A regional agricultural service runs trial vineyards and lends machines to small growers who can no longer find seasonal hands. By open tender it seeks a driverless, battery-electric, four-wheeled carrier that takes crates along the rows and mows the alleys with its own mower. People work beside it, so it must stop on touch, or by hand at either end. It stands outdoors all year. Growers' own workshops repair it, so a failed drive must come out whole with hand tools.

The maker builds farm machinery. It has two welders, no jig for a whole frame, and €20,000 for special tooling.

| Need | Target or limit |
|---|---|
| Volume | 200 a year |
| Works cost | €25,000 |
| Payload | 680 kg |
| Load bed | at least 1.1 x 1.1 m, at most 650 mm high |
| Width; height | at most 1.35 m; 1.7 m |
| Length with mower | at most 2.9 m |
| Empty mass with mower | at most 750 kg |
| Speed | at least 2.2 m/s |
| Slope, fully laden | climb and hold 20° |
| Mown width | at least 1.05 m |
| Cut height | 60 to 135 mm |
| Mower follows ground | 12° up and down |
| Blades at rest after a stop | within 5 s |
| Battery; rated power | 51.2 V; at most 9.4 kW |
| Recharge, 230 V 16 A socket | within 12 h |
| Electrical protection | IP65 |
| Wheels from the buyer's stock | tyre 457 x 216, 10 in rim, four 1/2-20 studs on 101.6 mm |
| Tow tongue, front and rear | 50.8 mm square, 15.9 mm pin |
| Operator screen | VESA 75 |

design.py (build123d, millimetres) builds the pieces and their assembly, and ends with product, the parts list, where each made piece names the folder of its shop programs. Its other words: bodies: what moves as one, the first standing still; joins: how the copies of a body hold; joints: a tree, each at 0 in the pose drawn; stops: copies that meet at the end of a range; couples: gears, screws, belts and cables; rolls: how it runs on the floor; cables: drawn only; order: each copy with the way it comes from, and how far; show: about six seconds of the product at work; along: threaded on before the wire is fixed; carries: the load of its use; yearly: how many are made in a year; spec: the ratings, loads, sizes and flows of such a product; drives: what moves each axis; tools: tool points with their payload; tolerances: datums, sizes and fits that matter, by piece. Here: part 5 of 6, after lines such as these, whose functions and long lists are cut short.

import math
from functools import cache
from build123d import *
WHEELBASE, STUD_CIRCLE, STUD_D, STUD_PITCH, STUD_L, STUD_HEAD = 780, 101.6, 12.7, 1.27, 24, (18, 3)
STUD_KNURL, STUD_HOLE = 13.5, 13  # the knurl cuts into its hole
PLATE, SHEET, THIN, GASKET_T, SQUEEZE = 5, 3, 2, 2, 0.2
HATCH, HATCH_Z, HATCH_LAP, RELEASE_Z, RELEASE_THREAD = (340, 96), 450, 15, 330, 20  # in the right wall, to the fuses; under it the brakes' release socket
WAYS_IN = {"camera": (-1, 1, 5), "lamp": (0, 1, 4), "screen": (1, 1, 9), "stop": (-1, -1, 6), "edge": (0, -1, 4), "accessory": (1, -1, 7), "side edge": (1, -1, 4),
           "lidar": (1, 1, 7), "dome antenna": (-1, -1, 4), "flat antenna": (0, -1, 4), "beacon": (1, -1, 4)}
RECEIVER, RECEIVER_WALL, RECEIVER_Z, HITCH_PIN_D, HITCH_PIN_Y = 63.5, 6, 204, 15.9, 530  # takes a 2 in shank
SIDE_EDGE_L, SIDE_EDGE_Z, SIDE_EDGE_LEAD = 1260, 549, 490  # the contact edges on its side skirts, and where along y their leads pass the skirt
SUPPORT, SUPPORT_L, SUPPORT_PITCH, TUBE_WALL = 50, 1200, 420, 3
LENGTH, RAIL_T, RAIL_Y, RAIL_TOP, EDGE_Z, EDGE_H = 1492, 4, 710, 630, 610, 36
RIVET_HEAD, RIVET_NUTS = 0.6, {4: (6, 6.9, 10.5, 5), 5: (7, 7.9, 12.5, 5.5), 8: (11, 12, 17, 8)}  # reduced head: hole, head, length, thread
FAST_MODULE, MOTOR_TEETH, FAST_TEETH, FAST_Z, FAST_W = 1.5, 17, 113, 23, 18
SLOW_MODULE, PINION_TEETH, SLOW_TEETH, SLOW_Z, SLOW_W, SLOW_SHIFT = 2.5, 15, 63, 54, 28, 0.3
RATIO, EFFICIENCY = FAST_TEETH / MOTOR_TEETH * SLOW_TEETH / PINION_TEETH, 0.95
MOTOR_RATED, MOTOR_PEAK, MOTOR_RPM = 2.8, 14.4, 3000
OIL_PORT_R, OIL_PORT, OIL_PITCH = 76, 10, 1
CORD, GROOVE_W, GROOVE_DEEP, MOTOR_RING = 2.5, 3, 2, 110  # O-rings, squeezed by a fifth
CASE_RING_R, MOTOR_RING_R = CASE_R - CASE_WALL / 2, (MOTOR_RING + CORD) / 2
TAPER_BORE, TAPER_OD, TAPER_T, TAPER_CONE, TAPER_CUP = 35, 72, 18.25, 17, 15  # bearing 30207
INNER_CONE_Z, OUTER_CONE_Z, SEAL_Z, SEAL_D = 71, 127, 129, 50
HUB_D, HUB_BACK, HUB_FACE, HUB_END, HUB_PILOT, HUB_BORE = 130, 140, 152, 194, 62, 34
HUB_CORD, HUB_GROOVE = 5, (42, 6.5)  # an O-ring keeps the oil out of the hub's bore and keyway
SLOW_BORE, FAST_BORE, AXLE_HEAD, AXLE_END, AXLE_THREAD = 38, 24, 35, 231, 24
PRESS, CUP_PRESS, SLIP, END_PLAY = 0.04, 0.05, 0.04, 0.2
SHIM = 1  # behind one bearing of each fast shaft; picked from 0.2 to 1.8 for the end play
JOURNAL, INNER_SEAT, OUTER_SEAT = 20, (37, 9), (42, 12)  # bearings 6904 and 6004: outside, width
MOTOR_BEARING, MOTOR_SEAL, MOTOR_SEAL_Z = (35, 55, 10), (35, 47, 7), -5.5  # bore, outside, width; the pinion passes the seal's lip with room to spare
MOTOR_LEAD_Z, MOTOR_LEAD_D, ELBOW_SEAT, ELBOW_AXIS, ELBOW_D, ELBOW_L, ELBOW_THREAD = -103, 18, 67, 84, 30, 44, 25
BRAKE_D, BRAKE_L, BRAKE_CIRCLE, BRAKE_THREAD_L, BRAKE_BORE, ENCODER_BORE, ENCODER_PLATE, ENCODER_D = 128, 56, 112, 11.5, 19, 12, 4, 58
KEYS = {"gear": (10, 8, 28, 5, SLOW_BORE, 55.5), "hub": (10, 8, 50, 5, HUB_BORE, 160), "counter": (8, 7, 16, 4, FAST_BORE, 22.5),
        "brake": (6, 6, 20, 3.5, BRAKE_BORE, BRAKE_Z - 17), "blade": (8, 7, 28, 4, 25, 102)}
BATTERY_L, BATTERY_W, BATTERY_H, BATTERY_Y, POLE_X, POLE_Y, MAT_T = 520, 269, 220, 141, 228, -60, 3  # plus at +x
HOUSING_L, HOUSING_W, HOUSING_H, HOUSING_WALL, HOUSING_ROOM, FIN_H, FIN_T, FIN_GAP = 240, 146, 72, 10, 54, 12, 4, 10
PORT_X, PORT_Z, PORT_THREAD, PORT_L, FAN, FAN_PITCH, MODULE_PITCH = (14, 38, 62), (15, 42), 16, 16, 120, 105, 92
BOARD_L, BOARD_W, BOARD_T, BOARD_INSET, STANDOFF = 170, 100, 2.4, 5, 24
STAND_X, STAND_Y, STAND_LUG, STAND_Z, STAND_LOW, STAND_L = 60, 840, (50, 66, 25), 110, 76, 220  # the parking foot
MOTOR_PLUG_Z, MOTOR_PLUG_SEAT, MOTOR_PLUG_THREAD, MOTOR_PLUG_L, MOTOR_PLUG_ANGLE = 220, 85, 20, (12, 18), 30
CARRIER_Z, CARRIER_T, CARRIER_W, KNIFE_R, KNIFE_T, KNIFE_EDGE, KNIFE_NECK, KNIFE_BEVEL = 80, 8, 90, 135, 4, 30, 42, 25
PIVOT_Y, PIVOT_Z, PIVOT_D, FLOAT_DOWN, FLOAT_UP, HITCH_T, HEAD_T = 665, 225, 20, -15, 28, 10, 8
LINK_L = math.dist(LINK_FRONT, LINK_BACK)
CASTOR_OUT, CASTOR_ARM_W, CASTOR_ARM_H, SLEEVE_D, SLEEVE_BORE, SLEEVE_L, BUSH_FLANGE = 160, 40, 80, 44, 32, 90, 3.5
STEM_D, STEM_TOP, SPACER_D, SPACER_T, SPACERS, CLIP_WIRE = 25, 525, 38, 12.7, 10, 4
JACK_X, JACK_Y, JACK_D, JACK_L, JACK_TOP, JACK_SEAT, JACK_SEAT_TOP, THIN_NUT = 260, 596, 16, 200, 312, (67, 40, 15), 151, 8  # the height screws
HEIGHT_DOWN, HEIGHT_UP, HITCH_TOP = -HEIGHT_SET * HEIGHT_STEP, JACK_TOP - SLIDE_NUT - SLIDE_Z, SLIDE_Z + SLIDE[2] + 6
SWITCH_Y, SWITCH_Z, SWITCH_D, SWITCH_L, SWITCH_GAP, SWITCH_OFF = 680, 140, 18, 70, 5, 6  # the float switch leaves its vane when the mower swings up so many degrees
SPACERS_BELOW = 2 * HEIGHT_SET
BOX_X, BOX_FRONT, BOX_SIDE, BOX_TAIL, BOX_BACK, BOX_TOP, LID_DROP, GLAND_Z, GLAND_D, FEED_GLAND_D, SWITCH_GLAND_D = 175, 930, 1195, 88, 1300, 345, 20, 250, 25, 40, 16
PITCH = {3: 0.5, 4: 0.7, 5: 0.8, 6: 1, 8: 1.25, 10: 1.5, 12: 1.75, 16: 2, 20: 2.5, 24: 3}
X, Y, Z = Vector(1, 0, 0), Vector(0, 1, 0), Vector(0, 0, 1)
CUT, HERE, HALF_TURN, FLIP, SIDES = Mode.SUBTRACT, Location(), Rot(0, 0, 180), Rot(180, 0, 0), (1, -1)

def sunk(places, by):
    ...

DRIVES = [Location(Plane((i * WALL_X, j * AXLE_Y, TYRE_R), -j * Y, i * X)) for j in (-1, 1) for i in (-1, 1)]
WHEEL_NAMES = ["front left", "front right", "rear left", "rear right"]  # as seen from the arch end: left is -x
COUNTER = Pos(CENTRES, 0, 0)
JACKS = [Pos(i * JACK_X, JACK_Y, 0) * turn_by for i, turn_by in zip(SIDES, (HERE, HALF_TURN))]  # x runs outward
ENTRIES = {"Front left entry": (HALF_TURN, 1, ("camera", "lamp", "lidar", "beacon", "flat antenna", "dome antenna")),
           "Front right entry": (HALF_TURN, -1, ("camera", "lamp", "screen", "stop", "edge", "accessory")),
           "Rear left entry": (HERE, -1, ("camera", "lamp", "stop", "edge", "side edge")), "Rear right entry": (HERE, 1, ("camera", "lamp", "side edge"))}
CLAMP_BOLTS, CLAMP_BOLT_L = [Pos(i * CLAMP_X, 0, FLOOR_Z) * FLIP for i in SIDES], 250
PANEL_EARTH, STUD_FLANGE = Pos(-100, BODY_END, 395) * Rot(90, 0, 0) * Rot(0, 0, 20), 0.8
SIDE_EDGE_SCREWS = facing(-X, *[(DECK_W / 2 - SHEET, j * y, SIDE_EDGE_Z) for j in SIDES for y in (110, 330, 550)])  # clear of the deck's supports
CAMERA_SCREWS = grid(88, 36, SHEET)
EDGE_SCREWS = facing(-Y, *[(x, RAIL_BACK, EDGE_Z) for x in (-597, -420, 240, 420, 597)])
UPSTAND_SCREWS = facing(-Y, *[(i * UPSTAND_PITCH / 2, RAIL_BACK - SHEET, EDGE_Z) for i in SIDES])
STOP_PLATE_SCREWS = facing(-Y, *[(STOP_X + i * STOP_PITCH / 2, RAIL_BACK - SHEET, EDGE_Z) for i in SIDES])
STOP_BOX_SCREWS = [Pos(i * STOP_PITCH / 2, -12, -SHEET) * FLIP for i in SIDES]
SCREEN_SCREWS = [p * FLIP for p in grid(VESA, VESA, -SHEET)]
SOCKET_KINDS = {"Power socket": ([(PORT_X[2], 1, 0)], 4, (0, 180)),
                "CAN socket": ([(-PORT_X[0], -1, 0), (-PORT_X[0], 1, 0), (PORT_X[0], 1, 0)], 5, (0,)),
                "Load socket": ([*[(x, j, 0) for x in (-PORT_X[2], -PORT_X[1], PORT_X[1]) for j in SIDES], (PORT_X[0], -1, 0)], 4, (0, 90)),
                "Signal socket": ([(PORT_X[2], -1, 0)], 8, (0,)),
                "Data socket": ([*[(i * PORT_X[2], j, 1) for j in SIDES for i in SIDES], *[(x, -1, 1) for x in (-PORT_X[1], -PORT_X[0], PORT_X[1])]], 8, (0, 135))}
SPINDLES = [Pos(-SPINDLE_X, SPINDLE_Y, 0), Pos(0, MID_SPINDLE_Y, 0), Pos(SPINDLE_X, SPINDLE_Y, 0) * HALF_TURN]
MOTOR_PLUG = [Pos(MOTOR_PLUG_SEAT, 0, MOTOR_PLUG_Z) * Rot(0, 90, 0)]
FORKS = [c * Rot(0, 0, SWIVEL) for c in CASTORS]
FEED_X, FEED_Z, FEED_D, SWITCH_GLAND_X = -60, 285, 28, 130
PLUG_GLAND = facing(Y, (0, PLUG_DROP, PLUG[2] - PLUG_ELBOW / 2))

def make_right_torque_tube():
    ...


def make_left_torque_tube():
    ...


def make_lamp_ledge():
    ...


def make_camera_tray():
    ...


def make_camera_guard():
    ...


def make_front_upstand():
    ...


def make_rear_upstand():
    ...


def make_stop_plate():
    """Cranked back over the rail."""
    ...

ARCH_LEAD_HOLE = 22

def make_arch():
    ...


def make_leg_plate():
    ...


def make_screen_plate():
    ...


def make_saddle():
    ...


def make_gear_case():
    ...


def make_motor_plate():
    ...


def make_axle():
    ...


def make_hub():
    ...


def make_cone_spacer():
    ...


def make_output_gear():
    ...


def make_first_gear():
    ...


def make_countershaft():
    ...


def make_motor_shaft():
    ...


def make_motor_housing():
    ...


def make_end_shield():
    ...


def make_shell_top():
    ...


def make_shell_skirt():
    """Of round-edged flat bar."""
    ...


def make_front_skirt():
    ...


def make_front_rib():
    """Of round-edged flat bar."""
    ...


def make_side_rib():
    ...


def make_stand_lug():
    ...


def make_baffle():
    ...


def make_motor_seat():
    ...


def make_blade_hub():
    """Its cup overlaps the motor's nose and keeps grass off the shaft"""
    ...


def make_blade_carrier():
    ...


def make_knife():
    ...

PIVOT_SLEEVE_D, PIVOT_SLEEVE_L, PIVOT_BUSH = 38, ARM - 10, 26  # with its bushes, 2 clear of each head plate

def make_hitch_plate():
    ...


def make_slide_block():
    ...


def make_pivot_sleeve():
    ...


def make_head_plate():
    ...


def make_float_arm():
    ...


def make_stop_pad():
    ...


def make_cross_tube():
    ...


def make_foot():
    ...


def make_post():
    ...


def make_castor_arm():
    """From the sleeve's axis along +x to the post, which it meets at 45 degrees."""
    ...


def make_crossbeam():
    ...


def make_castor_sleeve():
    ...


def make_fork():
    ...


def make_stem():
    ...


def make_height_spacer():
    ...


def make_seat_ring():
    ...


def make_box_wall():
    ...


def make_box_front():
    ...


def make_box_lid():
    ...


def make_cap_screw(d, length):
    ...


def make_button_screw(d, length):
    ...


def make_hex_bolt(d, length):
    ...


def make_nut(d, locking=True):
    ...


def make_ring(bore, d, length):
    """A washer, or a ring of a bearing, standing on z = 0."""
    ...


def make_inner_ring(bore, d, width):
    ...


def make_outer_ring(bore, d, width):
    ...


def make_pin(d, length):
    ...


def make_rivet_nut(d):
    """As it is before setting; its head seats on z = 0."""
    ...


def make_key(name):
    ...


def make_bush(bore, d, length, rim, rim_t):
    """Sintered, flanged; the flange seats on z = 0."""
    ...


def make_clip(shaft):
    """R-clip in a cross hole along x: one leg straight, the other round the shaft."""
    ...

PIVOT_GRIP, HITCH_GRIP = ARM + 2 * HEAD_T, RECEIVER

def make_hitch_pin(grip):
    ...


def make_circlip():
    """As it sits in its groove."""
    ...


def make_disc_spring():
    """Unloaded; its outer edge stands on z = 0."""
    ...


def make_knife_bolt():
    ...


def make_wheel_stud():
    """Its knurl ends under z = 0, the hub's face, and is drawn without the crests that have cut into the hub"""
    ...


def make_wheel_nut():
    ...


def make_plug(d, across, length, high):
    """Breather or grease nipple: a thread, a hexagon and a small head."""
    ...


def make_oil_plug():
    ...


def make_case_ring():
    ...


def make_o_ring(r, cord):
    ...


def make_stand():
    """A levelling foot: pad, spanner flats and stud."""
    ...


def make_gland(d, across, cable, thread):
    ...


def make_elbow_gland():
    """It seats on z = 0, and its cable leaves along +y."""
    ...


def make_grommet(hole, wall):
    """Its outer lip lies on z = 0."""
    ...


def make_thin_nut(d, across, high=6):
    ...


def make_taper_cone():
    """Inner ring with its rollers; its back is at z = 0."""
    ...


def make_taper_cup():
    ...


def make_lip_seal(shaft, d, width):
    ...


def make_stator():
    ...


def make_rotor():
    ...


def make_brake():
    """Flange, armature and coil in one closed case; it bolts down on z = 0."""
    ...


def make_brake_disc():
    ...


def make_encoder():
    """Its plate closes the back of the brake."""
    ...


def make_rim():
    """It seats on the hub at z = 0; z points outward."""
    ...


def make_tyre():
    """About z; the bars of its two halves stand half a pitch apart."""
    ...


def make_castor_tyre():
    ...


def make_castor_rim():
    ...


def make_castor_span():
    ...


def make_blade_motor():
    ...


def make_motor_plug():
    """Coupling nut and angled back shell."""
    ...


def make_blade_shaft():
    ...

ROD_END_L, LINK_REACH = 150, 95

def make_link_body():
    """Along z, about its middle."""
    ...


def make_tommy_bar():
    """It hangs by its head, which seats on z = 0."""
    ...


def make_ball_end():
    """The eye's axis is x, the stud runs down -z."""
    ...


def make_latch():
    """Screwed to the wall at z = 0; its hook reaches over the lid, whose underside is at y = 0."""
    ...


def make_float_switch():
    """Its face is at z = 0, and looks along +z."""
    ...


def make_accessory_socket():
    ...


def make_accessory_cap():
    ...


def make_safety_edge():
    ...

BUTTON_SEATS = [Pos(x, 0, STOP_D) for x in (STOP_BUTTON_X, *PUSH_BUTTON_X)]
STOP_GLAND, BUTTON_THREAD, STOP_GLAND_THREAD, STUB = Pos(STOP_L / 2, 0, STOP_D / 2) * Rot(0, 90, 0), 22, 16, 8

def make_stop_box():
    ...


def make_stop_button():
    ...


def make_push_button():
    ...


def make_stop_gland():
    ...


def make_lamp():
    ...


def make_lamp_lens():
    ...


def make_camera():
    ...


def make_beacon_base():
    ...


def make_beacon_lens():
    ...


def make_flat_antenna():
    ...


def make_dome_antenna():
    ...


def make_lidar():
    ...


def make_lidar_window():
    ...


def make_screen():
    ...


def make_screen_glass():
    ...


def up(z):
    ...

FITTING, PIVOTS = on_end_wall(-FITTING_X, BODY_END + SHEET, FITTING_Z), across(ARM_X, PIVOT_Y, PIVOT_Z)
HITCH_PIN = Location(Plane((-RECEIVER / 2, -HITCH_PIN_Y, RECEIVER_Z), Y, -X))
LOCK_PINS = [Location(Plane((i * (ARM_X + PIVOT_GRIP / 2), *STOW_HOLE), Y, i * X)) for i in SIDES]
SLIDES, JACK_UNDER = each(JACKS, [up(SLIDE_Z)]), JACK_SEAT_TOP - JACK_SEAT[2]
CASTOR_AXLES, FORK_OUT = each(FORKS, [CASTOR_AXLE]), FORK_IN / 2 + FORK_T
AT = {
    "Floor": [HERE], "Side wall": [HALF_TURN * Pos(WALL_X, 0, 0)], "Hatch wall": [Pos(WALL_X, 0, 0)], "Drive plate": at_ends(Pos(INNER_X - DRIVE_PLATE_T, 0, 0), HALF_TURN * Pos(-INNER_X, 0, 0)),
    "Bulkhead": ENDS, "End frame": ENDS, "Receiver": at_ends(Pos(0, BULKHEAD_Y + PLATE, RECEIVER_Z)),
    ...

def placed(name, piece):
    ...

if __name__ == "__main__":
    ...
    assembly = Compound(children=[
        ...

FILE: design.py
        *placed("Lamp ledge", make_lamp_ledge()),  # Lamp ledge
        *placed("Right torque tube", make_right_torque_tube()),  # Right torque tube
        *placed("Left torque tube", make_left_torque_tube()),  # Left torque tube
        *placed("Deck screw", make_button_screw(8, 25)),  # Deck screw
        *placed("Deck nut", make_rivet_nut(8)),  # Deck nut
        *placed("Tray bolt", make_hex_bolt(8, 20)),  # Tray bolt
        *placed("Tray nut", make_nut(8)),  # Tray nut
        *placed("Lamp", make_lamp()),  # Lamp
        *placed("Lamp lens", make_lamp_lens()),  # Lamp lens
        *placed("Lamp screw", make_button_screw(5, 16)),  # Lamp screw
        *placed("Camera tray", make_camera_tray()),  # Camera tray
        *placed("Camera guard", make_camera_guard()),  # Camera guard
        *placed("Camera", make_camera()),  # Camera
        *placed("Camera screw", make_button_screw(4, 10)),  # Camera screw
        *placed("Safety edge", make_safety_edge()),  # Safety edge
        *placed("Edge screw", make_button_screw(5, 16)),  # Edge screw
        *placed("Front upstand", make_front_upstand()),  # Front upstand
        *placed("Rear upstand", make_rear_upstand()),  # Rear upstand
        *placed("Stop plate", make_stop_plate()),  # Stop plate
        *placed("Upstand screw", make_button_screw(5, 20)),  # Upstand screw
        *placed("Stop box", make_stop_box()),  # Stop box
        *placed("Stop box screw", make_button_screw(5, 16)),  # Stop box screw
        *placed("Stop button", make_stop_button()),  # Stop button
        *placed("Push button", make_push_button()),  # Push button
        *placed("Stop gland", make_stop_gland()),  # Stop gland
        *placed("Accessory socket", make_accessory_socket()),  # Accessory socket
        *placed("Accessory cap", make_accessory_cap()),  # Accessory cap
        *placed("Accessory screw", make_cap_screw(4, 35)),  # Accessory screw
        *placed("Accessory nut", make_nut(4)),  # Accessory nut
        *placed("Arch", make_arch()),  # Arch
        *placed("Leg plate", make_leg_plate()),  # Leg plate
        *placed("Leg bolt with thread lock", make_hex_bolt(10, 20)),  # Leg bolt with thread lock
        *placed("Screen plate", make_screen_plate()),  # Screen plate
        *placed("Arch grommet", make_grommet(ARCH_LEAD_HOLE, TUBE_WALL)),  # Arch grommet
        *placed("Arch bolt with thread lock", make_button_screw(8, 25)),  # Arch bolt with thread lock
        *placed("Arch nut", make_rivet_nut(8)),  # Arch nut
        *placed("Saddle nut", make_rivet_nut(5)),  # Saddle nut
        *placed("Beacon nut", make_nut(4)),  # Beacon nut

        *placed("Saddle", make_saddle()),  # Saddle
        *placed("Saddle screw with thread lock", make_button_screw(5, 16)),  # Saddle screw with thread lock
        *placed("Beacon base", make_beacon_base()),  # Beacon base
        *placed("Beacon lens", make_beacon_lens()),  # Beacon lens
        *placed("Beacon screw", make_button_screw(4, 16)),  # Beacon screw
        *placed("Flat antenna", make_flat_antenna()),  # Flat antenna
        *placed("Dome antenna", make_dome_antenna()),  # Dome antenna
        *placed("Antenna nut", make_nut(12, False)),  # Antenna nut
        *placed("Lidar", make_lidar()),  # Lidar
        *placed("Lidar window", make_lidar_window()),  # Lidar window
        *placed("Lidar screw with thread lock", make_button_screw(3, 8)),  # Lidar screw with thread lock
        *placed("Screen", make_screen()),  # Screen
        *placed("Screen glass", make_screen_glass()),  # Screen glass
        *placed("Screen screw", make_button_screw(4, 10)),  # Screen screw
        *placed("Gear case", make_gear_case()),  # Gear case
        *placed("Motor plate", make_motor_plate()),  # Motor plate
        *placed("Axle", make_axle()),  # Axle
        *placed("Output gear", make_output_gear()),  # Output gear
        *placed("Cone spacer", make_cone_spacer()),  # Cone spacer
        *placed("Hub", make_hub()),  # Hub
        *placed("Motor shaft", make_motor_shaft()),  # Motor shaft
        *placed("Motor housing", make_motor_housing()),  # Motor housing
        *placed("End shield", make_end_shield()),  # End shield
        *placed("Stator", make_stator()),  # Stator
        *placed("Rotor", make_rotor()),  # Rotor
        *placed("Countershaft", make_countershaft()),  # Countershaft
        *placed("First gear", make_first_gear()),  # First gear
        *placed("Counter key", make_key("counter")),  # Counter key
        *placed("Gear key", make_key("gear")),  # Gear key
        *placed("Hub key", make_key("hub")),  # Hub key
        *placed("Brake key", make_key("brake")),  # Brake key
        *placed("Taper cone", make_taper_cone()),  # Taper cone
        *placed("Taper cup", make_taper_cup()),  # Taper cup
        *placed("Cup circlip", make_circlip()),  # Cup circlip
        *placed("Hub seal", make_lip_seal(SEAL_D, TAPER_OD, 8)),  # Hub seal
        *placed("Motor seal", make_lip_seal(*MOTOR_SEAL)),  # Motor seal
        *placed("Hub ring", make_o_ring((HUB_BORE + HUB_GROOVE[0]) / 4, HUB_CORD)),  # Hub ring
        *placed("Bearing shim", make_ring(30, OUTER_SEAT[0] - 0.1, SHIM)),  # Bearing shim
        *placed("Shaft shim", make_ring(JOURNAL + 0.1, 26, SHIM)),  # Shaft shim
        *placed("Plate bearing inner ring", make_inner_ring(JOURNAL, *INNER_SEAT)),  # Plate bearing inner ring
        *placed("Case bearing inner ring", make_inner_ring(JOURNAL, *OUTER_SEAT)),  # Case bearing inner ring
        *placed("Motor bearing inner ring", make_inner_ring(*MOTOR_BEARING)),  # Motor bearing inner ring
        *placed("Tail bearing inner ring", make_inner_ring(JOURNAL, *OUTER_SEAT)),  # Tail bearing inner ring
        *placed("Plate bearing outer ring", make_outer_ring(JOURNAL, *INNER_SEAT)),  # Plate bearing outer ring
        *placed("Case bearing outer ring", make_outer_ring(JOURNAL, *OUTER_SEAT)),  # Case bearing outer ring
        *placed("Motor bearing outer ring", make_outer_ring(*MOTOR_BEARING)),  # Motor bearing outer ring
        *placed("Tail bearing outer ring", make_outer_ring(JOURNAL, *OUTER_SEAT)),  # Tail bearing outer ring
        *placed("Brake", make_brake()),  # Brake
        *placed("Brake disc", make_brake_disc()),  # Brake disc
        *placed("Encoder", make_encoder()),  # Encoder
        *placed("Encoder ring", make_ring(ENCODER_BORE + SLIP, 30, 15)),  # Encoder ring
        *placed("Brake screw with thread lock", make_cap_screw(6, 70)),  # Brake screw with thread lock
        *placed("Shield screw", make_cap_screw(5, 20)),  # Shield screw
        *placed("Motor screw", make_cap_screw(6, 16)),  # Motor screw
        *placed("Case dowel", make_pin(6, 18)),  # Case dowel
        *placed("Case screw", make_cap_screw(6, 40)),  # Case screw
        *placed("Drive bolt with thread lock", make_cap_screw(10, 60)),  # Drive bolt with thread lock
        *placed("Motor gland", make_elbow_gland()),  # Motor gland
        *placed("Breather", make_plug(OIL_PORT, 14, 8, 16)),  # Breather
        *placed("Oil plug", make_oil_plug()),  # Oil plug
        *placed("Case ring", make_case_ring()),  # Case ring
        *placed("Motor ring", make_o_ring(MOTOR_RING_R, CORD)),  # Motor ring
        *placed("Axle washer", make_ring(25, 44, 4)),  # Axle washer
        *placed("Axle nut", make_nut(AXLE_THREAD)),  # Axle nut
        *placed("Wheel stud", make_wheel_stud()),  # Wheel stud
        *placed("Rim", make_rim()),  # Rim
        *placed("Wheel nut", make_wheel_nut()),  # Wheel nut
        *placed("Tyre", make_tyre()),  # Tyre
        *placed("Hitch plate", make_hitch_plate()),  # Hitch plate
        *placed("Slide block", make_slide_block()),  # Slide block
        *placed("Slide bolt with thread lock", make_hex_bolt(12, 22)),  # Slide bolt with thread lock
        *placed("Height screw", make_hex_bolt(JACK_D, JACK_L)),  # Height screw
        *placed("Collar nut", make_thin_nut(JACK_D, 24, THIN_NUT)),  # Collar nut
        *placed("Disc spring", make_disc_spring()),  # Disc spring
        *placed("Height screw nut", make_nut(JACK_D)),  # Height screw nut
        *placed("Lock pin", make_hitch_pin(PIVOT_GRIP)),  # Lock pin
        *placed("Lock clip", make_clip(HITCH_PIN_D)),  # Lock clip
        *placed("Float switch", make_float_switch()),  # Float switch
        *placed("Switch nut", make_thin_nut(SWITCH_D, 24, 4)),  # Switch nut
        *placed("Pivot sleeve", make_pivot_sleeve()),  # Pivot sleeve
        *placed("Pivot bush", make_bush(PIVOT_D, PIVOT_BUSH, 20, 32, 3)),  # Pivot bush
        *placed("Pivot bolt", make_hex_bolt(PIVOT_D, 95)),  # Pivot bolt
        *placed("Pivot nut", make_nut(PIVOT_D)),  # Pivot nut
        *placed("Float arm", make_float_arm()),  # Float arm
        *placed("Head plate", make_head_plate()),  # Head plate
        *placed("Stop pad", make_stop_pad()),  # Stop pad
        *placed("Cross tube", make_cross_tube()),  # Cross tube
        *placed("Foot", make_foot()),  # Foot
        *placed("Foot bolt with thread lock", make_hex_bolt(10, 20)),  # Foot bolt with thread lock
        *placed("Foot nut", make_nut(10, False)),  # Foot nut
        *placed("Post", make_post()),  # Post
        *placed("Post bolt", make_hex_bolt(16, 90)),  # Post bolt
        *placed("Post nut", make_nut(16)),  # Post nut
        *placed("Link body", make_link_body()),  # Link body
        *placed("Tommy bar", make_tommy_bar()),  # Tommy bar
        *placed("Ball end", make_ball_end()),  # Ball end
        *placed("Castor arm", make_castor_arm()),  # Castor arm
        *placed("Crossbeam", make_crossbeam()),  # Crossbeam
        *placed("Castor sleeve", make_castor_sleeve()),  # Castor sleeve
        *placed("Castor bush", make_bush(STEM_D, SLEEVE_BORE, 20, 39, BUSH_FLANGE)),  # Castor bush
        *placed("Grease nipple", make_plug(6, 7, 5, 11)),  # Grease nipple
        *placed("Fork", make_fork()),  # Fork
        *placed("Stem", make_stem()),  # Stem
        *placed("Stem clip", make_clip(STEM_D)),  # Stem clip
        *placed("Height spacer", make_height_spacer()),  # Height spacer
        *placed("Seat ring", make_seat_ring()),  # Seat ring
        *placed("Castor tyre", make_castor_tyre()),  # Castor tyre
        *placed("Castor rim", make_castor_rim()),  # Castor rim
        *placed("Castor span", make_castor_span()),  # Castor span
        *placed("Castor bolt", make_hex_bolt(12, 130)),  # Castor bolt
        *placed("Castor nut", make_nut(12)),  # Castor nut
        *placed("Shell top", make_shell_top()),  # Shell top
        *placed("Shell skirt", make_shell_skirt()),  # Shell skirt
        *placed("Front skirt", make_front_skirt()),  # Front skirt
        *placed("Front rib", make_front_rib()),  # Front rib
        *placed("Side rib", make_side_rib()),  # Side rib
        *placed("Stand lug", make_stand_lug()),  # Stand lug
        *placed("Stand", make_stand()),  # Stand
        *placed("Stand nut", make_nut(16, False)),  # Stand nut
        *placed("Baffle", make_baffle()),  # Baffle
        *placed("Motor seat", make_motor_seat()),  # Motor seat
        *placed("Blade motor", make_blade_motor()),  # Blade motor
        *placed("Blade shaft", make_blade_shaft()),  # Blade shaft
        *placed("Blade hub", make_blade_hub()),  # Blade hub
        *placed("Blade carrier", make_blade_carrier()),  # Blade carrier
        *placed("Motor bolt with thread lock", make_hex_bolt(8, 20)),  # Motor bolt with thread lock
        *placed("Motor plug", make_motor_plug()),  # Motor plug
        *placed("Blade key", make_key("blade")),  # Blade key
        *placed("Carrier bolt with thread lock", make_hex_bolt(10, 25)),  # Carrier bolt with thread lock
        *placed("Blade washer", make_ring(13, 37, 6)),  # Blade washer
        *placed("Blade bolt with thread lock", make_hex_bolt(12, 30)),  # Blade bolt with thread lock
        *placed("Knife", make_knife()),  # Knife
        *placed("Knife bolt", make_knife_bolt()),  # Knife bolt
        *placed("Knife nut", make_nut(12)),  # Knife nut
        *placed("Box wall", make_box_wall()),  # Box wall
        *placed("Box front", make_box_front()),  # Box front
        *placed("Box lid", make_box_lid()),  # Box lid
        *placed("Latch", make_latch()),  # Latch
        *placed("Latch screw with thread lock", make_button_screw(4, 12)),  # Latch screw with thread lock
        *placed("Latch nut", make_rivet_nut(4)),  # Latch nut
        *placed("Box gland", make_gland(GLAND_D, 32, 16, 10)),  # Box gland
        *placed("Gland nut", make_thin_nut(GLAND_D, 32)),  # Gland nut
        *placed("Feed gland", make_gland(FEED_GLAND_D, 46, FEED_D, 10)),  # Feed gland
        *placed("Feed gland nut", make_thin_nut(FEED_GLAND_D, 50)),  # Feed gland nut
        *placed("Switch gland", make_gland(SWITCH_GLAND_D, 20, 5, 8)),  # Switch gland
        *placed("Switch gland nut", make_thin_nut(SWITCH_GLAND_D, 22)),  # Switch gland nut
        *placed("Box unit screw", make_cap_screw(5, 12)),  # Box unit screw
    ])


# ---------------------------------------------------------------- product

def made(material, finish, *names):
    return {name: {"folder": name.lower().replace(" ", "_"), "material": material, "finish": finish} for name in names}


def standard(what, *names):
    """Screws and bolts stand in the weather."""
    finish = {"ISO7380": {"finish": "stainless"}, "ISO4017": {"finish": "zinc flake steel"}, "ISO4762": {"finish": "zinc flake steel"}}.get(what.split()[0], {})
    return {name: {"bought": what, **finish} for name in names}


def unit(what, material, *parts, **more):
    """Something that is sold ready made: each part's name, finish and grams."""
    return {name: {"bought": what, "material": material, "finish": finish, "grams": grams, **(more if k == 0 else {})} for k, (name, finish, grams) in enumerate(parts)}


def hooded(what, material, parts, *hoods):
    what += ", with its sealing terminal hood"
    return unit(what, material, *parts) | unit(what, "rubber EPDM", *[(name, "black rubber", 20) for name in hoods])


def threads(places, d, length, male=False, pitch=None):
    return [{"male": male, "d": d, "pitch": pitch or PITCH[d], "from": list(p.position), "to": list((p * up(-length)).position)} for p in places]


def rivet_nut(name, d, grams):
    _, _, length, thread = RIVET_NUTS[d]
    return unit(f"blind rivet nut M{d}, reduced head, for sheet 0.5 to 3", STEEL, (name, ZINC, grams), threads=threads([up(RIVET_HEAD - length + thread)], d, thread))


def share(names, k=0, of=1):
    """The copies of those pieces, or the k-th of so many equal shares of them."""
    return [f"{name}-{n + 1}" for name in names.split(", ") for n in range(k * len(AT[name]) // of, (k + 1) * len(AT[name]) // of)]


def joined(how, piece, others):
    """Each copy of the others, to the copy of the piece in whose share it lies."""
    count = len(AT[piece])
    return [[copy, f"{piece}-{k + 1}", how] for k in range(count) for copy in share(others, k, count)]


def place_of(copy):
    name, number = copy.rsplit("-", 1)
    return AT[name][int(number) - 1]


def direction(place, way):
    return [round(c, 4) + 0 for c in (place * Pos(way)).position - place.position]


def put(copies, way=Z, travel=70, **more):
    """A step for each side that those copies come from; the way is each copy's own."""
    copies, steps = share(copies) if isinstance(copies, str) else copies, {}
    for copy in copies:
        steps.setdefault(tuple(direction(place_of(copy), way)), []).append(copy)
    return [{"put": names, "from": list(side), "travel": travel, **more} for side, names in steps.items()]


def together(copies, way=Z, travel=70):
    """The parts of a bought unit, or a group, along one of the product's axes."""
    return [{"put": copies, "from": [round(c, 4) + 0 for c in way], "travel": travel}]


def lowered(copies, out=60, down=300):
    """Let down into a bay, and then moved onto their seats."""
    return [{"put": step["put"], "path": [[c * out for c in step["from"]], [0, 0, down]]} for step in put(copies)]


def group(name, way, travel, first, *steps, **more):
    return [{"group": name, "steps": [{"put": first}, *[step for some in steps for step in some]]}, {**together([f"@{name}"], way, travel)[0], **more}]


def hinge(name, on, place, axis, **more):
    return {"name": name, "type": "hinge", "on": on, "moves": name, "at": list(place.position), "axis": [round(c, 4) for c in axis], **more}


def spacer_stacks(k):
    """A castor's spacers below and above its sleeve, from the bottom up, each stack with its closed ring."""
    spacers, rings = share("Height spacer", k, 2), share("Seat ring", k, 2)
    return spacers[:SPACERS_BELOW] + rings[:1], spacers[SPACERS_BELOW:] + rings[1:]


STEEL, STRONG, ALLOY, ZINC, BLACK = "mild steel S235", "structural steel S355", "aluminium 6061-T6", "zinc steel", "black plastic"
GREEN, RED, WHITE, YELLOW = "#1f8a2c paint", "#d3121c paint", "#efece2 paint", "#f0b400 plastic"
STATION, TURNBUCKLE = "control station 24 V, emergency stop and two push buttons, IP66", "top link turnbuckle M20, right- and left-hand, category 0, with ball ends"
DECK_MOTOR = "mower deck motor, brushless, 48 V 1.8 kW 3800 rpm, IP67, with its two bearings and thermistor"
PIECES = {
    **made(STEEL, GREEN, "Floor", "Side wall", "Hatch wall", "Hatch", "Screw seat", "Drive plate", "Bulkhead", "Front cross wall", "Rear cross wall", "Keel", "End frame", "Receiver",
           "Front panel", "Rear panel"),
    **made(STRONG, GREEN, "Guide plate"), **made("aluminium 5052-H32", GREEN, "Body lid"),
    **made(STEEL, WHITE, "Deck", "Deck support", "Arch", "Leg plate", "Screen plate", "Saddle", "Shell top", "Shell skirt", "Front skirt", "Front rib", "Side rib", "Stand lug", "Baffle", "Motor seat",
           "Box wall", "Box front", "Box lid"),
    **made(STEEL, RED, "End beam", "Right torque tube", "Left torque tube", "Bumper rail", "Gusset", "Corner socket", "Lamp ledge", "Camera tray", "Camera guard", "Stop plate",
           "Pivot sleeve", "Float arm", "Stop pad", "Head plate", "Cross tube", "Foot", "Post", "Castor arm", "Crossbeam", "Castor sleeve"),
    **made(STEEL, "black paint", "Battery tray", "Battery clamp"),
    **made(STEEL, ZINC, "Height spacer", "Seat ring", "Gusset shim", "Slide block"),
    **made(STRONG, "black paint", "Blade carrier", "Fork"), **made(STRONG, ZINC, "Stem"), **made(STRONG, RED, "Front upstand", "Rear upstand", "Hitch plate"),
    **made("wear steel 450 HB", "steel", "Knife"),
    **made("steel C45", ZINC, "Hub", "Blade hub"),
    **made("steel C45", "steel", "Cone spacer"),
    **made("alloy steel 42CrMo4", "steel", "Axle"),
    **made("case-hardening steel 16MnCr5", "steel", "Output gear", "First gear", "Countershaft", "Motor shaft"),
    **made("aluminium A356", "aluminium", "Gear case"),
    **made(ALLOY, "aluminium", "Motor plate", "Motor housing", "End shield", "Shelf", "Computer housing"),
    **made("rubber EPDM", "black rubber", "Battery mat", "Battery pad", "Housing gasket", "Hatch gasket"),
    **made("FR4", "green", "Control board"),
    **standard("ISO4762 M3x8", "Board screw"), **standard("ISO4762 M4x10", "Module screw"), **standard("ISO4762 M4x16", "Inlet screw", "Isolator screw", "Socket screw"), **standard("ISO4762 M4x30", "Fan screw"),
    **standard("ISO4762 M4x35", "Accessory screw"), **standard("ISO4762 M5x8", "Earth screw with thread lock"), **standard("ISO4762 M5x12", "Bay screw", "Unit screw", "Box unit screw", "Shelf screw"),
    **standard("ISO4762 M5x20", "Shield screw"), **standard("ISO4762 M6x70", "Brake screw with thread lock"), **standard("ISO4762 M5x80", "Housing screw"), **standard("ISO4762 M6x16", "Motor screw"),
    **standard("ISO4762 M6x40", "Case screw"), **standard("ISO4762 M5x16", "Resistor screw with thread lock"), **standard("ISO4762 M5x25", "Entry screw"), **standard("ISO4762 M10x60", "Drive bolt with thread lock"),
    **standard("ISO7380 M3x8", "Lidar screw with thread lock"), **standard("ISO7380 M4x10", "Camera screw", "Screen screw"), **standard("ISO7380 M4x12", "Latch screw with thread lock"),
    **standard("ISO7380 M4x16", "Beacon screw"),
    **standard("ISO7380 M5x8", "Lid screw with thread lock"), **standard("ISO7380 M5x10", "Panel screw with thread lock", "Hatch screw"),
    **standard("ISO7380 M5x16", "Lamp screw", "Edge screw", "Side edge screw", "Stop box screw", "Saddle screw with thread lock"), **standard("ISO7380 M5x20", "Upstand screw"), **standard("ISO7380 M8x25", "Arch bolt with thread lock", "Deck screw"),
    **standard("ISO4017 M8x20", "Tray bolt", "Motor bolt with thread lock"), **standard("ISO4017 M10x20", "Foot bolt with thread lock", "Leg bolt with thread lock"),
    **standard("ISO4017 M10x25", "Gusset bolt with thread lock", "Carrier bolt with thread lock"), **standard("ISO4017 M12x30", "Blade bolt with thread lock"), **standard("ISO4017 M12x22", "Slide bolt with thread lock"),
    **standard("ISO4017 M16x90", "Post bolt"), **standard("ISO4017 M12x130", "Castor bolt"), **standard(f"ISO4017 M{JACK_D}x{JACK_L}", "Height screw"), **standard(f"ISO4035 M{JACK_D}", "Collar nut"),
    **standard("ISO10511 M4", "Inlet nut", "Isolator nut", "Socket nut", "Accessory nut", "Beacon nut"), **standard("ISO7040 M8", "Clamp nut", "Tray nut"), **standard("ISO4032 M5", "Resistor nut"),
    **standard("ISO7040 M12", "Knife nut", "Castor nut"), **standard("ISO7040 M16", "Post nut", "Height screw nut"),  # post and pivot nuts are only drawn up snug: their bolts are pins
    **standard("ISO7040 M24", "Axle nut"), **standard("ISO4032 M10", "Foot nut"), **standard("ISO4032 M12", "Antenna nut"), **standard("ISO4032 M16", "Stand nut"), **standard("ISO7089 M24", "Axle washer"),
    **unit(f"carriage bolt M8 x {CLAMP_BOLT_L}, DIN 603, 4.8", STEEL, ("Clamp bolt", ZINC, 106), threads=threads([up(41 - CLAMP_BOLT_L)], 8, 41, True)),
    **rivet_nut("Arch nut", 8, 5), **rivet_nut("Deck nut", 8, 5), **rivet_nut("Saddle nut", 5, 2), **rivet_nut("Latch nut", 4, 1), **unit(f"rubber hose 9 x 13, {BATTERY_H} long", "rubber EPDM", ("Clamp sleeve", "black rubber", 21)),
    **standard("ISO2338 6x18", "Case dowel"),
    **standard("BEARING 6004", "Case bearing inner ring", "Case bearing outer ring"),  # open: it runs in the gear oil
    **unit("ball bearing 6004-2RS, 20 x 42 x 12", "bearing steel 100Cr6", ("Tail bearing inner ring", "steel", 24), ("Tail bearing outer ring", "steel", 45)),
    **unit("ball bearing 6904, 20 x 37 x 9", "bearing steel 100Cr6", ("Plate bearing inner ring", "steel", 12), ("Plate bearing outer ring", "steel", 25)),
    **unit("ball bearing 61907-2RS, 35 x 55 x 10", "bearing steel 100Cr6", ("Motor bearing inner ring", "steel", 29), ("Motor bearing outer ring", "steel", 51)),
    **unit("shim ring 30 x 42, DIN 988, picked for the end play", "spring steel", ("Bearing shim", "steel", 5)),
    **unit("shim ring 20 x 26, DIN 988, picked for the end play", "spring steel", ("Shaft shim", "steel", 2)),
    **unit("tapered roller bearing 30207 J2, cone and cup", "bearing steel 100Cr6", ("Taper cone", "ground steel", 214), ("Taper cup", "ground steel", 106)),
    **unit("bore circlip DIN 472 72 x 2.5, groove 75 x 2.65", "spring steel", ("Cup circlip", "blackened steel", 20), flexible=True),
    **unit("disc spring DIN 2093 C, 31.5 x 16.3 x 0.8, 690 N, zinc flake", "spring steel", ("Disc spring", "zinc flake steel", 3.5), flexible=True),
    **unit("rotary shaft seal 50 x 72 x 8, type AS, nbr", "rubber", ("Hub seal", "black rubber", 37)),
    **unit("rotary shaft seal 35 x 47 x 7, type A, nbr", "rubber", ("Motor seal", "black rubber", 12)),
    **{f"{name.title()} key": {"bought": f"shaft key DIN 6885 form A, {w} x {h} x {length}", "material": "steel C45", "finish": "steel", "grams": round(w * h * length * 0.0074)}
       for name, (w, h, length, *_) in KEYS.items()},
    **unit("frameless brushless motor 115 x 50, 48 V 900 W 3000 rpm, 2.8 N m, 14.4 peak, Hall sensors and thermistor", "laminated silicon steel", ("Stator", "copper", 2900), ("Rotor", "nickel", 950)),
    **unit("spring-applied brake 20 N m, 24 V 30 W, enclosed, IP66, bore 19, 128 x 56, with flange seal", STEEL, ("Brake", ZINC, 3200), ("Brake disc", "dark grey", 230)),
    **unit("incremental magnetic encoder 5 V, 1024 lines, bore 12, IP67, on its sealed brake cover", ALLOY, ("Encoder", "black anodised", 220), ("Encoder ring", "steel", 30)),
    **unit("breather plug M10 x 1", "brass C360", ("Breather", "brass", 16), threads=threads([HERE], OIL_PORT, 8, True, OIL_PITCH)),
    **unit("taper pipe plug M10 x 1, DIN 906, with sealant", STEEL, ("Oil plug", ZINC, 4), threads=threads([HERE], OIL_PORT, 8, True, OIL_PITCH)),
    **unit(f"O-ring 255 x {CORD}, nbr 70", "rubber", ("Case ring", "black rubber", 5)), **unit(f"O-ring {MOTOR_RING} x {CORD}, nbr 70", "rubber", ("Motor ring", "black rubber", 2)),
    **unit(f"O-ring 33 x {HUB_CORD}, nbr 70", "rubber", ("Hub ring", "black rubber", 3)),
    **unit(f"levelling foot M16 x {STAND_L}, pad 50", STEEL, ("Stand", ZINC, 470), threads=threads([up(20 + STAND_L)], 16, STAND_L, True)),
    **unit(f"knurled wheel stud 1/2-20, knurl {STUD_KNURL}, grade 8", "alloy steel 42CrMo4", ("Wheel stud", ZINC, 33), threads=threads([up(STUD_L)], STUD_D, STUD_L, True, STUD_PITCH)),
    **unit("wheel nut 1/2-20", "steel C45", ("Wheel nut", ZINC, 24), threads=threads([up(16)], STUD_D, 16, False, STUD_PITCH)),
    **unit("pneumatic wheel 18 x 8.50-10, bar tread, on a 10 x 7 rim, 4 on 101.6", "rubber", ("Tyre", "black rubber", 8200)),
    **unit("pneumatic wheel 18 x 8.50-10, bar tread, on a 10 x 7 rim, 4 on 101.6", STEEL, ("Rim", "black paint", 5200)),
    **unit("castor wheel 250 x 80, flat-free, ball bearings, bore 12", "rubber", ("Castor tyre", "black rubber", 1800)),
    **unit("castor wheel 250 x 80, flat-free, ball bearings, bore 12", STEEL, ("Castor rim", "black paint", 1100), ("Castor span", ZINC, 230)),
    **unit("flanged sintered bush 20 x 26 x 20, flange 32 x 3", "sintered bronze", ("Pivot bush", "bronze", 35)),
    **unit("flanged sintered bush 25 x 32 x 20, flange 39 x 3.5", "sintered bronze", ("Castor bush", "bronze", 50)),
    **unit("straight grease fitting M6", STEEL, ("Grease nipple", ZINC, 3), threads=threads([HERE], 6, 5, True)),
    **unit("hexagon bolt M20 x 95 with a plain shank of 62, 8.8", "steel C45", ("Pivot bolt", ZINC, 300), threads=threads([up(-62)], PIVOT_D, 33, True)), **standard("ISO7040 M20", "Pivot nut"),
    **unit("hitch pin 5/8 in with handle", "steel C45", ("Hitch pin", RED, 210)), **unit(f"hitch pin 5/8 in with handle, grip {PIVOT_GRIP}", "steel C45", ("Lock pin", RED, 215)),
    **unit("R-clip 4 mm, DIN11024, zinc-plated", "spring steel", ("Lock clip", ZINC, 18), flexible=True),
    **unit("R-clip 4 mm, DIN11024, zinc-plated", "spring steel", ("Hitch clip", ZINC, 18), flexible=True),
    **unit("R-clip 4 mm, DIN11024, zinc-plated", "spring steel", ("Stem clip", ZINC, 18), flexible=True),
    # one end of a turnbuckle has a left-hand thread, and its lock nuts are drawn with its body
    **unit(TURNBUCKLE, "steel C45", ("Link body", "black paint", 1820), ("Tommy bar", ZINC, 80), threads=threads([way * up(round(LINK_L / 2) - LINK_REACH) for way in (HERE, FLIP)], 20, 100, False, 2.5)),
    **unit(TURNBUCKLE, "steel C45", ("Ball end", ZINC, 520), threads=threads([up(-30)], 20, ROD_END_L - 30, True, 2.5)),
    **unit("heavy washer 13 x 37 x 6, hardened", "steel C45", ("Blade washer", ZINC, 44)),
    **unit("mower knife shoulder bolt 18 x 4.5, M12, 10.9", "alloy steel 42CrMo4", ("Knife bolt", ZINC, 55), threads=threads([up(-KNIFE_T - 0.5)], 12, 24.5, True)),
    **unit(DECK_MOTOR, "aluminium A380", ("Blade motor", "aluminium", 4700), threads=threads(MOTOR_PLUG, MOTOR_PLUG_THREAD, 11, False, 1)),
    **unit("angled motor plug, three poles for 80 A and six signal pins, coupling M20 x 1, IP67", "brass C360", ("Motor plug", "nickel", 60), threads=threads([HERE], MOTOR_PLUG_THREAD, 10, True, 1)),
    **unit(DECK_MOTOR, "steel C45", ("Blade shaft", "steel", 2200), threads=threads([up(CARRIER_Z + 4) * FLIP], 12, 28)),
    **unit("toggle latch, 80 long, with hook", "stainless steel 304", ("Latch", "black paint", 45)),
    **unit("cable gland M25 x 1.5, IP68", "PA6", ("Box gland", BLACK, 24), threads=threads([HERE], GLAND_D, 10, True, 1.5)),
    **unit("swivel elbow cable gland M25 x 1.5, IP68", "PA6", ("Motor gland", BLACK, 40), threads=threads([HERE], ELBOW_THREAD, 9, True, 1.5)),
    **unit("open grommet for a 22 hole in 3 mm", "rubber EPDM", ("Arch grommet", "black rubber", 2)), **unit("open grommet for a 34 hole in 4 mm", "rubber EPDM", ("Rail grommet", "black rubber", 4)),
    **unit("open grommet for a 34 hole in 5 mm", "rubber EPDM", ("Gusset grommet", "black rubber", 5)), **unit("self-adhesive sealing strip 2 mm, cut to length", "rubber EPDM", ("Lid seal", "black rubber", 140)),
    **{name: {"bought": f"split cable entry frame, IP66, with its gasket and cord grips: {len(leads)} slit grommets ({', '.join(str(WAYS_IN[cable][2]) for cable in leads)})",
              "material": "PA6", "finish": BLACK, "grams": 75} for name, (*_, leads) in ENTRIES.items()},
    **unit("cable gland M16 x 1.5, IP68", "PA6", ("Switch gland", BLACK, 8), threads=threads([HERE], SWITCH_GLAND_D, 8, True, 1.5)),
    **unit("gland lock nut M16 x 1.5", "PA6", ("Switch gland nut", BLACK, 2), threads=threads([up(6)], SWITCH_GLAND_D, 6, False, 1.5)),
    **unit("cable gland M40 x 1.5 with cord grip, IP68", "PA6", ("Plug gland", BLACK, 55), threads=threads([HERE], FEED_GLAND_D, 10, True, 1.5)),
    **unit("oblong open grommet for a 22 x 32 hole in 5 mm", "rubber EPDM", ("Beam grommet", "black rubber", 4)),
    **unit("cable gland M40 x 1.5, IP68", "PA6", ("Feed gland", BLACK, 55), threads=threads([HERE], FEED_GLAND_D, 10, True, 1.5)),
    **unit("gland lock nut M40 x 1.5", "PA6", ("Feed gland nut", BLACK, 7), threads=threads([up(6)], FEED_GLAND_D, 6, False, 1.5)),
    **unit("ring terminal M5, 2.5 mm2, for the earth", "copper", ("Earth tag", "tin", 2)), **standard("ISO7040 M5", "Earth nut"),
    **unit("weld stud M5 x 10, ISO 13918 PT", STEEL, ("Earth stud", "copper", 2), threads=threads([up(10)], 5, 10 - STUD_FLANGE, True)),
    **unit("gland lock nut M25 x 1.5", "PA6", ("Gland nut", BLACK, 4), threads=threads([up(6)], GLAND_D, 6, False, 1.5)),
    **{name: {"bought": f"M12 panel socket with its inner lead, {coding}-coded, {poles} poles, thread M16 x 1.5, IP67", "material": "brass C360", "finish": "nickel", "grams": 22,
              "threads": threads([HERE], PORT_THREAD, HOUSING_WALL + 2, True, 1.5)} for coding, (name, (_, poles, _)) in zip("TABAX", SOCKET_KINDS.items())},
    **unit("panel socket 24 V 10 A with cap and blocking diodes, thread M20 x 1.5, IP67", "PA6", ("Release socket", BLACK, 35), threads=threads([HERE], RELEASE_THREAD, 10, True, 1.5)),
    **unit(f"hexagon standoff M3 x {STANDOFF}, male and female", "brass C360", ("Standoff", "brass", 5), threads=threads([HERE], 3, 5, True) + threads([up(STANDOFF)], 3, 7)),
    **hooded("LiFePO4 battery 51.2 V 100 Ah, IP67, with BMS on CAN, protection and thermistor", "ABS", [("Battery", BLACK, 42000)], "Pole boot", "Link boot"),
    **unit("battery charger 230 V to 55.2 V 20 A, CAN, with drive-away interlock contact, IP67", "aluminium A380", ("Charger", "aluminium", 2900)),
    **unit("DC-DC converter 48 V to 24 V 20 A, fused, IP67", "aluminium A380", ("Converter", "aluminium", 1700)),
    **hooded("dual brushless motor controller 60 V 2 x 120 A, CAN, two-channel stop input, brake outputs with their own 24 V feed, IP65", "aluminium A380",
             [("Traction controller", "black anodised", 1500)], "Controller hood"),
    **unit("brushless motor controller 48 V 80 A, two-channel stop input, electric braking, IP65", "aluminium A380", ("Blade controller", "aluminium", 850)),
    **unit("brake chopper 80 A, set to 57 V, with fault contact, IP65", ALLOY, ("Brake chopper", "aluminium", 320)),
    **unit("braking resistor 0.9 ohm, 3.6 kW for 70 s, with thermal cut-out, IP67", ALLOY, ("Braking resistor", "black anodised", 2300)),
    **unit("inductive safety switch M18 x 1, 24 V, two channels, closed at 1 to 8 mm from steel, IP67", "stainless steel 304", ("Float switch", "stainless", 90),
           threads=threads([HERE], SWITCH_D, SWITCH_L - 12, True, 1)),
    **unit("sensor lock nut M18 x 1", "stainless steel 304", ("Switch nut", "stainless", 8), threads=threads([up(4)], SWITCH_D, 4, False, 1)),
    **hooded("sealed contactor 350 A with mirror contact, coil 24 V 2 W", "PA6-GF30", [("Contactor", BLACK, 430)], "First contactor hood", "Second contactor hood"),
    **unit("sealed fuse box 80 V with glands, IP67, for two MEGA and three MIDI fuses (main 300 A, mower 200 A, chopper 70 A, charger and converter 30 A)", "PA6-GF30",
           ("Power fuse box", BLACK, 780), ("Power fuse lid", BLACK, 110)),
    **unit("precharge resistor 10 ohm 50 W with its own relay and bus voltage check, 24 V 1 W, potted", ALLOY, ("Precharge resistor", "aluminium", 170)),
    **unit("blade fuse box 32 V, four ways (7.5, 7.5, 2 and 2 A) with minus bar and sealed cover", "PA6-GF30", ("Fuse box", BLACK, 110)),
    **unit("navigation unit 24 V 8 W: RTK GNSS receiver, IMU, LTE and Wi-Fi modem, Ethernet, IP67", ALLOY, ("Navigation unit", "black anodised", 340)),
    **hooded("bus bar 300 A, four M8 studs", "PA6-GF30", [("Bus bar", BLACK, 290)], "Plus hood", "Minus hood"),
    **unit("fuse block 80 V, three 80 A ways with minus bar and sealed cover", "PA6-GF30", ("Fuse block", BLACK, 200)),
    **unit("two-channel safety relay 24 V 3 W for stop buttons and four safety edges, with instant and delayed contacts, IP65", "PA6", ("Safety relay", YELLOW, 340)),
    **unit("warning horn 24 V 5 W", "ABS", ("Horn", BLACK, 160)),
    **unit("GPU computer 24 V 40 W on its heat spreader, with seven fused, powered data ports", ALLOY, ("Computer module", "black anodised", 330)),
    **unit("fan 120 x 25, 24 V 4 W, IP68, with finger guard", "PBT-GF30", ("Fan", BLACK, 180)),
    **hooded("appliance inlet IEC 60309, 230 V 16 A, IP67", "PA6", [("Inlet", "#1560c8 plastic", 190)], "Inlet hood"),
    **hooded("rotary battery isolator switch 60 V 300 A, with detent, IP66", "PC", [("Isolator", "#d3121c plastic", 260), ("Isolator knob", BLACK, 25)], "Isolator hood"),
    **unit("power connector 60 V 300 A, two poles for 50 mm2 and six signal pins, IP67: panel socket and latching elbow plug", "PC", ("Mower plug", "grey plastic", 380), ("Mower socket", "grey plastic", 290),
           threads=threads(PLUG_GLAND, FEED_GLAND_D, 11, False, 1.5)),
    **unit("accessory socket 24 V 2 A with cap", "PC", ("Accessory socket", "#d3121c plastic", 90), ("Accessory cap", BLACK, 30)),

    **unit("pressure-sensitive safety edge 36 x 36 on its aluminium rail, 8k2", "rubber EPDM", ("Safety edge", "black rubber", 1100),
           threads=threads(sunk(EDGE_SCREWS, RAIL_T) + sunk(UPSTAND_SCREWS + STOP_PLATE_SCREWS, RAIL_T + SHEET), 5, 15)),
    **unit(f"pressure-sensitive safety edge 36 x 36, {SIDE_EDGE_L} long, on its aluminium rail, 8k2, with plug", "rubber EPDM", ("Side edge", "black rubber", 1140),
           threads=threads(sunk(SIDE_EDGE_SCREWS, SHEET), 5, 15)),
    **unit(STATION, "PC", ("Stop box", YELLOW, 220),
           threads=threads(sunk(STOP_BOX_SCREWS, SHEET), 5, 15) + threads(BUTTON_SEATS, BUTTON_THREAD, STUB + 1, False, 1.5) + threads([STOP_GLAND], STOP_GLAND_THREAD, STUB + 1, False, 1.5)),
    **unit(STATION, "PC", ("Stop button", "#d3121c plastic", 45), threads=threads([HERE], BUTTON_THREAD, STUB, True, 1.5)),
    **unit(STATION, "PC", ("Push button", BLACK, 25), threads=threads([HERE], BUTTON_THREAD, STUB, True, 1.5)),
    **unit(STATION, "PA6", ("Stop gland", BLACK, 10), threads=threads([HERE], STOP_GLAND_THREAD, STUB, True, 1.5)),
    **unit("LED lamp 24 V 6 W, IP67", "aluminium A380", ("Lamp", "black paint", 70), ("Lamp lens", "clear", 4)),
    **unit("stereo camera with colour sensor, 24 V 5 W, IP67", ALLOY, ("Camera", "black anodised", 260), threads=threads(sunk(CAMERA_SCREWS, SHEET), 4, 9)),
    **unit("LED beacon 24 V 9 W, amber, IP67", "PC", ("Beacon base", BLACK, 170), ("Beacon lens", "#ff6a08 plastic", 110)),
    **unit("LTE and Wi-Fi antenna, M12 stud", "ASA", ("Flat antenna", "white plastic", 340), threads=threads([HERE], 12, 18, True)),
    **unit("RTK GNSS antenna, M12 stud", "ASA", ("Dome antenna", "white plastic", 150), threads=threads([HERE], 12, 18, True)),
    **unit("3D lidar 24 V 7 W, 360 degrees, IP67", ALLOY, ("Lidar", "dark grey paint", 230), ("Lidar window", "#14202c plastic", 35)),
    **unit("7 in touch screen 24 V 10 W, IP65, VESA 75", "aluminium A380", ("Screen", "grey paint", 900), ("Screen glass", "#8f9a9c paint", 55), threads=threads(sunk(SCREEN_SCREWS, SHEET), 4, 10)),
}

BLADE_NAMES, CASTOR_NAMES = ["left blade", "middle blade", "right blade"], ["right castor", "left castor"]
BODIES, JOINTS, COUPLES, MOTORS = {"frame": ["Floor-1"]}, [], [], []
for k, side in enumerate(WHEEL_NAMES):
    wheel, counter, rotor = f"{side} wheel", f"{side} countershaft", f"{side} rotor"
    BODIES[wheel] = share("Axle, Output gear, Gear key, Taper cone, Cone spacer, Hub, Hub ring, Hub key, Axle washer, Axle nut, Wheel stud, Rim, Tyre, Wheel nut", k, 4)
    BODIES[counter] = share("Countershaft, First gear, Counter key, Plate bearing inner ring, Case bearing inner ring", k, 4)
    BODIES[rotor] = share("Motor shaft, Rotor, Motor bearing inner ring, Shaft shim, Tail bearing inner ring, Brake key, Brake disc, Encoder ring", k, 4)
    JOINTS += [hinge(wheel, "frame", DRIVES[k], X), hinge(counter, "frame", DRIVES[k] * COUNTER, X), hinge(rotor, "frame", DRIVES[k], X)]
    COUPLES += [{"follows": counter, "drive": wheel, "ratio": -SLOW_TEETH / PINION_TEETH, "between": share("Countershaft, Output gear", k, 4)},
                {"follows": rotor, "drive": counter, "ratio": -FAST_TEETH / MOTOR_TEETH, "between": share("Motor shaft, First gear", k, 4)}]
    MOTORS.append({"joint": wheel, "by": share("Stator, Rotor", k, 4), "rated": round(MOTOR_RATED * RATIO * EFFICIENCY), "peak": round(MOTOR_PEAK * RATIO * EFFICIENCY),
                   "speed": round(6 * MOTOR_RPM / RATIO), "brake": True})
ON_CASTORS = {"float": 2}  # wound right down, with the spacers as they are, the mower stands on its castors at this angle
BODIES["height"] = share("Hitch plate, Slide block, Slide bolt with thread lock, Pivot sleeve, Pivot bush")
JOINTS.append({"name": "height", "type": "slide", "on": "frame", "moves": "height", "at": list(SLIDES[0].position), "axis": list(Z), "range": [HEIGHT_DOWN, HEIGHT_UP], "after": ON_CASTORS})
JACK_NAMES, JACK_LEAD = ["right height screw", "left height screw"], PITCH[JACK_D] / 360
for k, jack in enumerate(JACK_NAMES):
    BODIES[jack] = share("Height screw, Collar nut, Height screw nut", k, 2)
    JOINTS.append(hinge(jack, "frame", JACKS[k] * up(JACK_SEAT_TOP), -Z, range=[HEIGHT_DOWN / JACK_LEAD, HEIGHT_UP / JACK_LEAD], after=ON_CASTORS, holds_by=share("Disc spring, Height screw nut", k, 2)))
COUPLES += [{"follows": "height", "drive": JACK_NAMES[0], "ratio": JACK_LEAD, "between": share("Slide block, Height screw", 0, 2)},
            {"follows": JACK_NAMES[1], "drive": "height", "ratio": 1 / JACK_LEAD, "between": share("Height screw, Slide block", 1, 2)}]
BODIES["float"] = share("Float arm, Stop pad, Head plate, Cross tube, Pivot bolt, Pivot nut, Foot, Foot bolt with thread lock, Foot nut, Post, Post bolt, Post nut, Link body, Tommy bar, Ball end, Castor arm, Crossbeam, "
                        "Castor sleeve, Castor bush, Grease nipple, Shell top, Shell skirt, Front skirt, Front rib, Side rib, Stand lug, Stand, Stand nut, Baffle, Motor seat, Blade motor, Motor bolt with thread lock, "
                        "Motor plug, Box wall, Box front, Box lid, Latch, Latch screw with thread lock, Latch nut, Box gland, Gland nut, Feed gland, Feed gland nut, Switch gland, Switch gland nut, Float switch, Switch nut, "
                        "Blade controller, Fuse block, Box unit screw")
# The castors' height is set by moving spacers and their rake by the locked turnbuckles, so neither is a joint
# Screwed down, the stand carries the mower's front while it is parked or pinned on
JOINTS.append(hinge("float", "height", Pos(0, PIVOT_Y, PIVOT_Z), X, range=[FLOAT_DOWN, FLOAT_UP], holds_by="load"))
for k, pin in enumerate(("right lock pin", "left lock pin")):  # stowed
    BODIES[pin] = share("Lock pin, Lock clip", k, 2)
    JOINTS.append(hinge(pin, "float", LOCK_PINS[k], X, slack=True))
BODIES["isolator"] = share("Isolator knob")
JOINTS.append(hinge("isolator", "frame", FITTING, direction(FITTING, Z), range=[0, 90], holds_by=share("Isolator, Isolator knob")))
BODIES["hitch pin"] = share("Hitch pin, Hitch clip")
JOINTS.append(hinge("hitch pin", "frame", HITCH_PIN, X, slack=True))  # without its clip it also pulls out
for k, blade in enumerate(BLADE_NAMES):
    BODIES[blade] = share("Blade shaft, Blade key, Blade hub, Blade carrier, Carrier bolt with thread lock, Blade washer, Blade bolt with thread lock, Knife bolt, Knife nut", k, 3)
    JOINTS.append(hinge(blade, "float", SPINDLES[k], -Z))
    MOTORS.append({"joint": blade, "by": share("Blade motor, Blade shaft", k, 3), "rated": 4.5, "peak": 9, "speed": 22800})
    for knife in share("Knife", k, 3):
        BODIES[knife.lower().replace("-", " ")] = [knife]
        JOINTS.append(hinge(knife.lower().replace("-", " "), blade, place_of(knife), Z, slack=True))
for k, castor in enumerate(CASTOR_NAMES):
    BODIES[castor] = share("Fork, Stem, Height spacer, Seat ring, Stem clip, Castor span, Castor bolt, Castor nut", k, 2)
    BODIES[f"{castor} wheel"] = share("Castor tyre, Castor rim", k, 2)
    JOINTS += [hinge(castor, "float", FORKS[k], Z), hinge(f"{castor} wheel", castor, CASTOR_AXLES[k], direction(CASTOR_AXLES[k], Z))]

# Taper bearings, bushes, seals and dowels are drawn at their nominal size, and their own tolerance gives the press fit. Rivet nuts are upset with a pulling tool, not crimped
# Each gear case holds oil up to its level plug; sealant closes the end shield's spigot. Oil and sealant are not listed
WALLS, CROSS_WALLS = share("Side wall, Hatch wall"), share("Front cross wall, Rear cross wall")
BOOTED = [["Battery-1", "Pole boot-1", "Link boot-1"], ["Battery-2", "Pole boot-2", "Pole boot-3"]]
JOINS = [
    *[[copy, wall, "weld"] for k, wall in enumerate(WALLS) for copy in share("Drive plate", k, 2) + share("Screw seat", 1 - k, 2) + share("End frame")],
    *[[copy, wall, "weld"] for k, wall in enumerate(CROSS_WALLS) for copy in share("Floor") + share("Receiver, Keel", k, 2)],
    *joined("weld", "Keel", "Receiver, Bulkhead"), *joined("weld", "Guide plate", "Screw seat"), *[[copy, "End frame-2", "weld"] for copy in share("Guide plate")],
    *joined("weld", "Floor", "Side wall, Hatch wall, Bulkhead, Keel"), *joined("weld", "Bulkhead", "Receiver"), *joined("weld", "End frame", "Receiver"),
    *[[f"Drive plate-{n}", wall, "weld"] for n, k in ((1, 0), (2, 1), (3, 1), (4, 0)) for wall in (f"Bulkhead-{k + 1}", CROSS_WALLS[k])],
    *[[f"{name}-{2 * k + n + 1}", f"{side} torque tube-{k + 1}", how] for k in range(2) for n, side in enumerate(("Right", "Left")) for name, how in (("Gusset", "weld"), ("Deck nut", "crimp"))],
    *joined("weld", "Deck", "Deck support"), *joined("weld", "End beam", "Bumper rail, Gusset, Corner socket, Lamp ledge, Right torque tube, Left torque tube"), *joined("weld", "Bumper rail", "Corner socket"),
    *joined("weld", "Camera tray", "Camera guard"), *joined("weld", "Arch", "Screen plate, Leg plate"), *joined("crimp", "Arch", "Arch nut, Saddle nut"), *joined("crimp", "Box wall", "Latch nut"),
    *joined("weld", "Front panel", "Earth stud"), *joined("glue", "Battery tray", "Battery pad"),
    *joined("weld", "Hitch plate", "Pivot sleeve"), *joined("weld", "Float arm", "Stop pad, Head plate, Foot"), *joined("weld", "Foot", "Foot nut"),
    *[["Cross tube-1", f"Head plate-{n}", "weld"] for n in (1, 3)], *joined("weld", "Castor arm", "Post, Castor sleeve"), *joined("weld", "Crossbeam", "Castor arm"),
    *joined("weld", "Shell top", "Shell skirt, Front skirt, Baffle, Motor seat, Box wall, Box front"), *joined("weld", "Shell skirt", "Front skirt, Side rib"), *joined("weld", "Box wall", "Box front"),
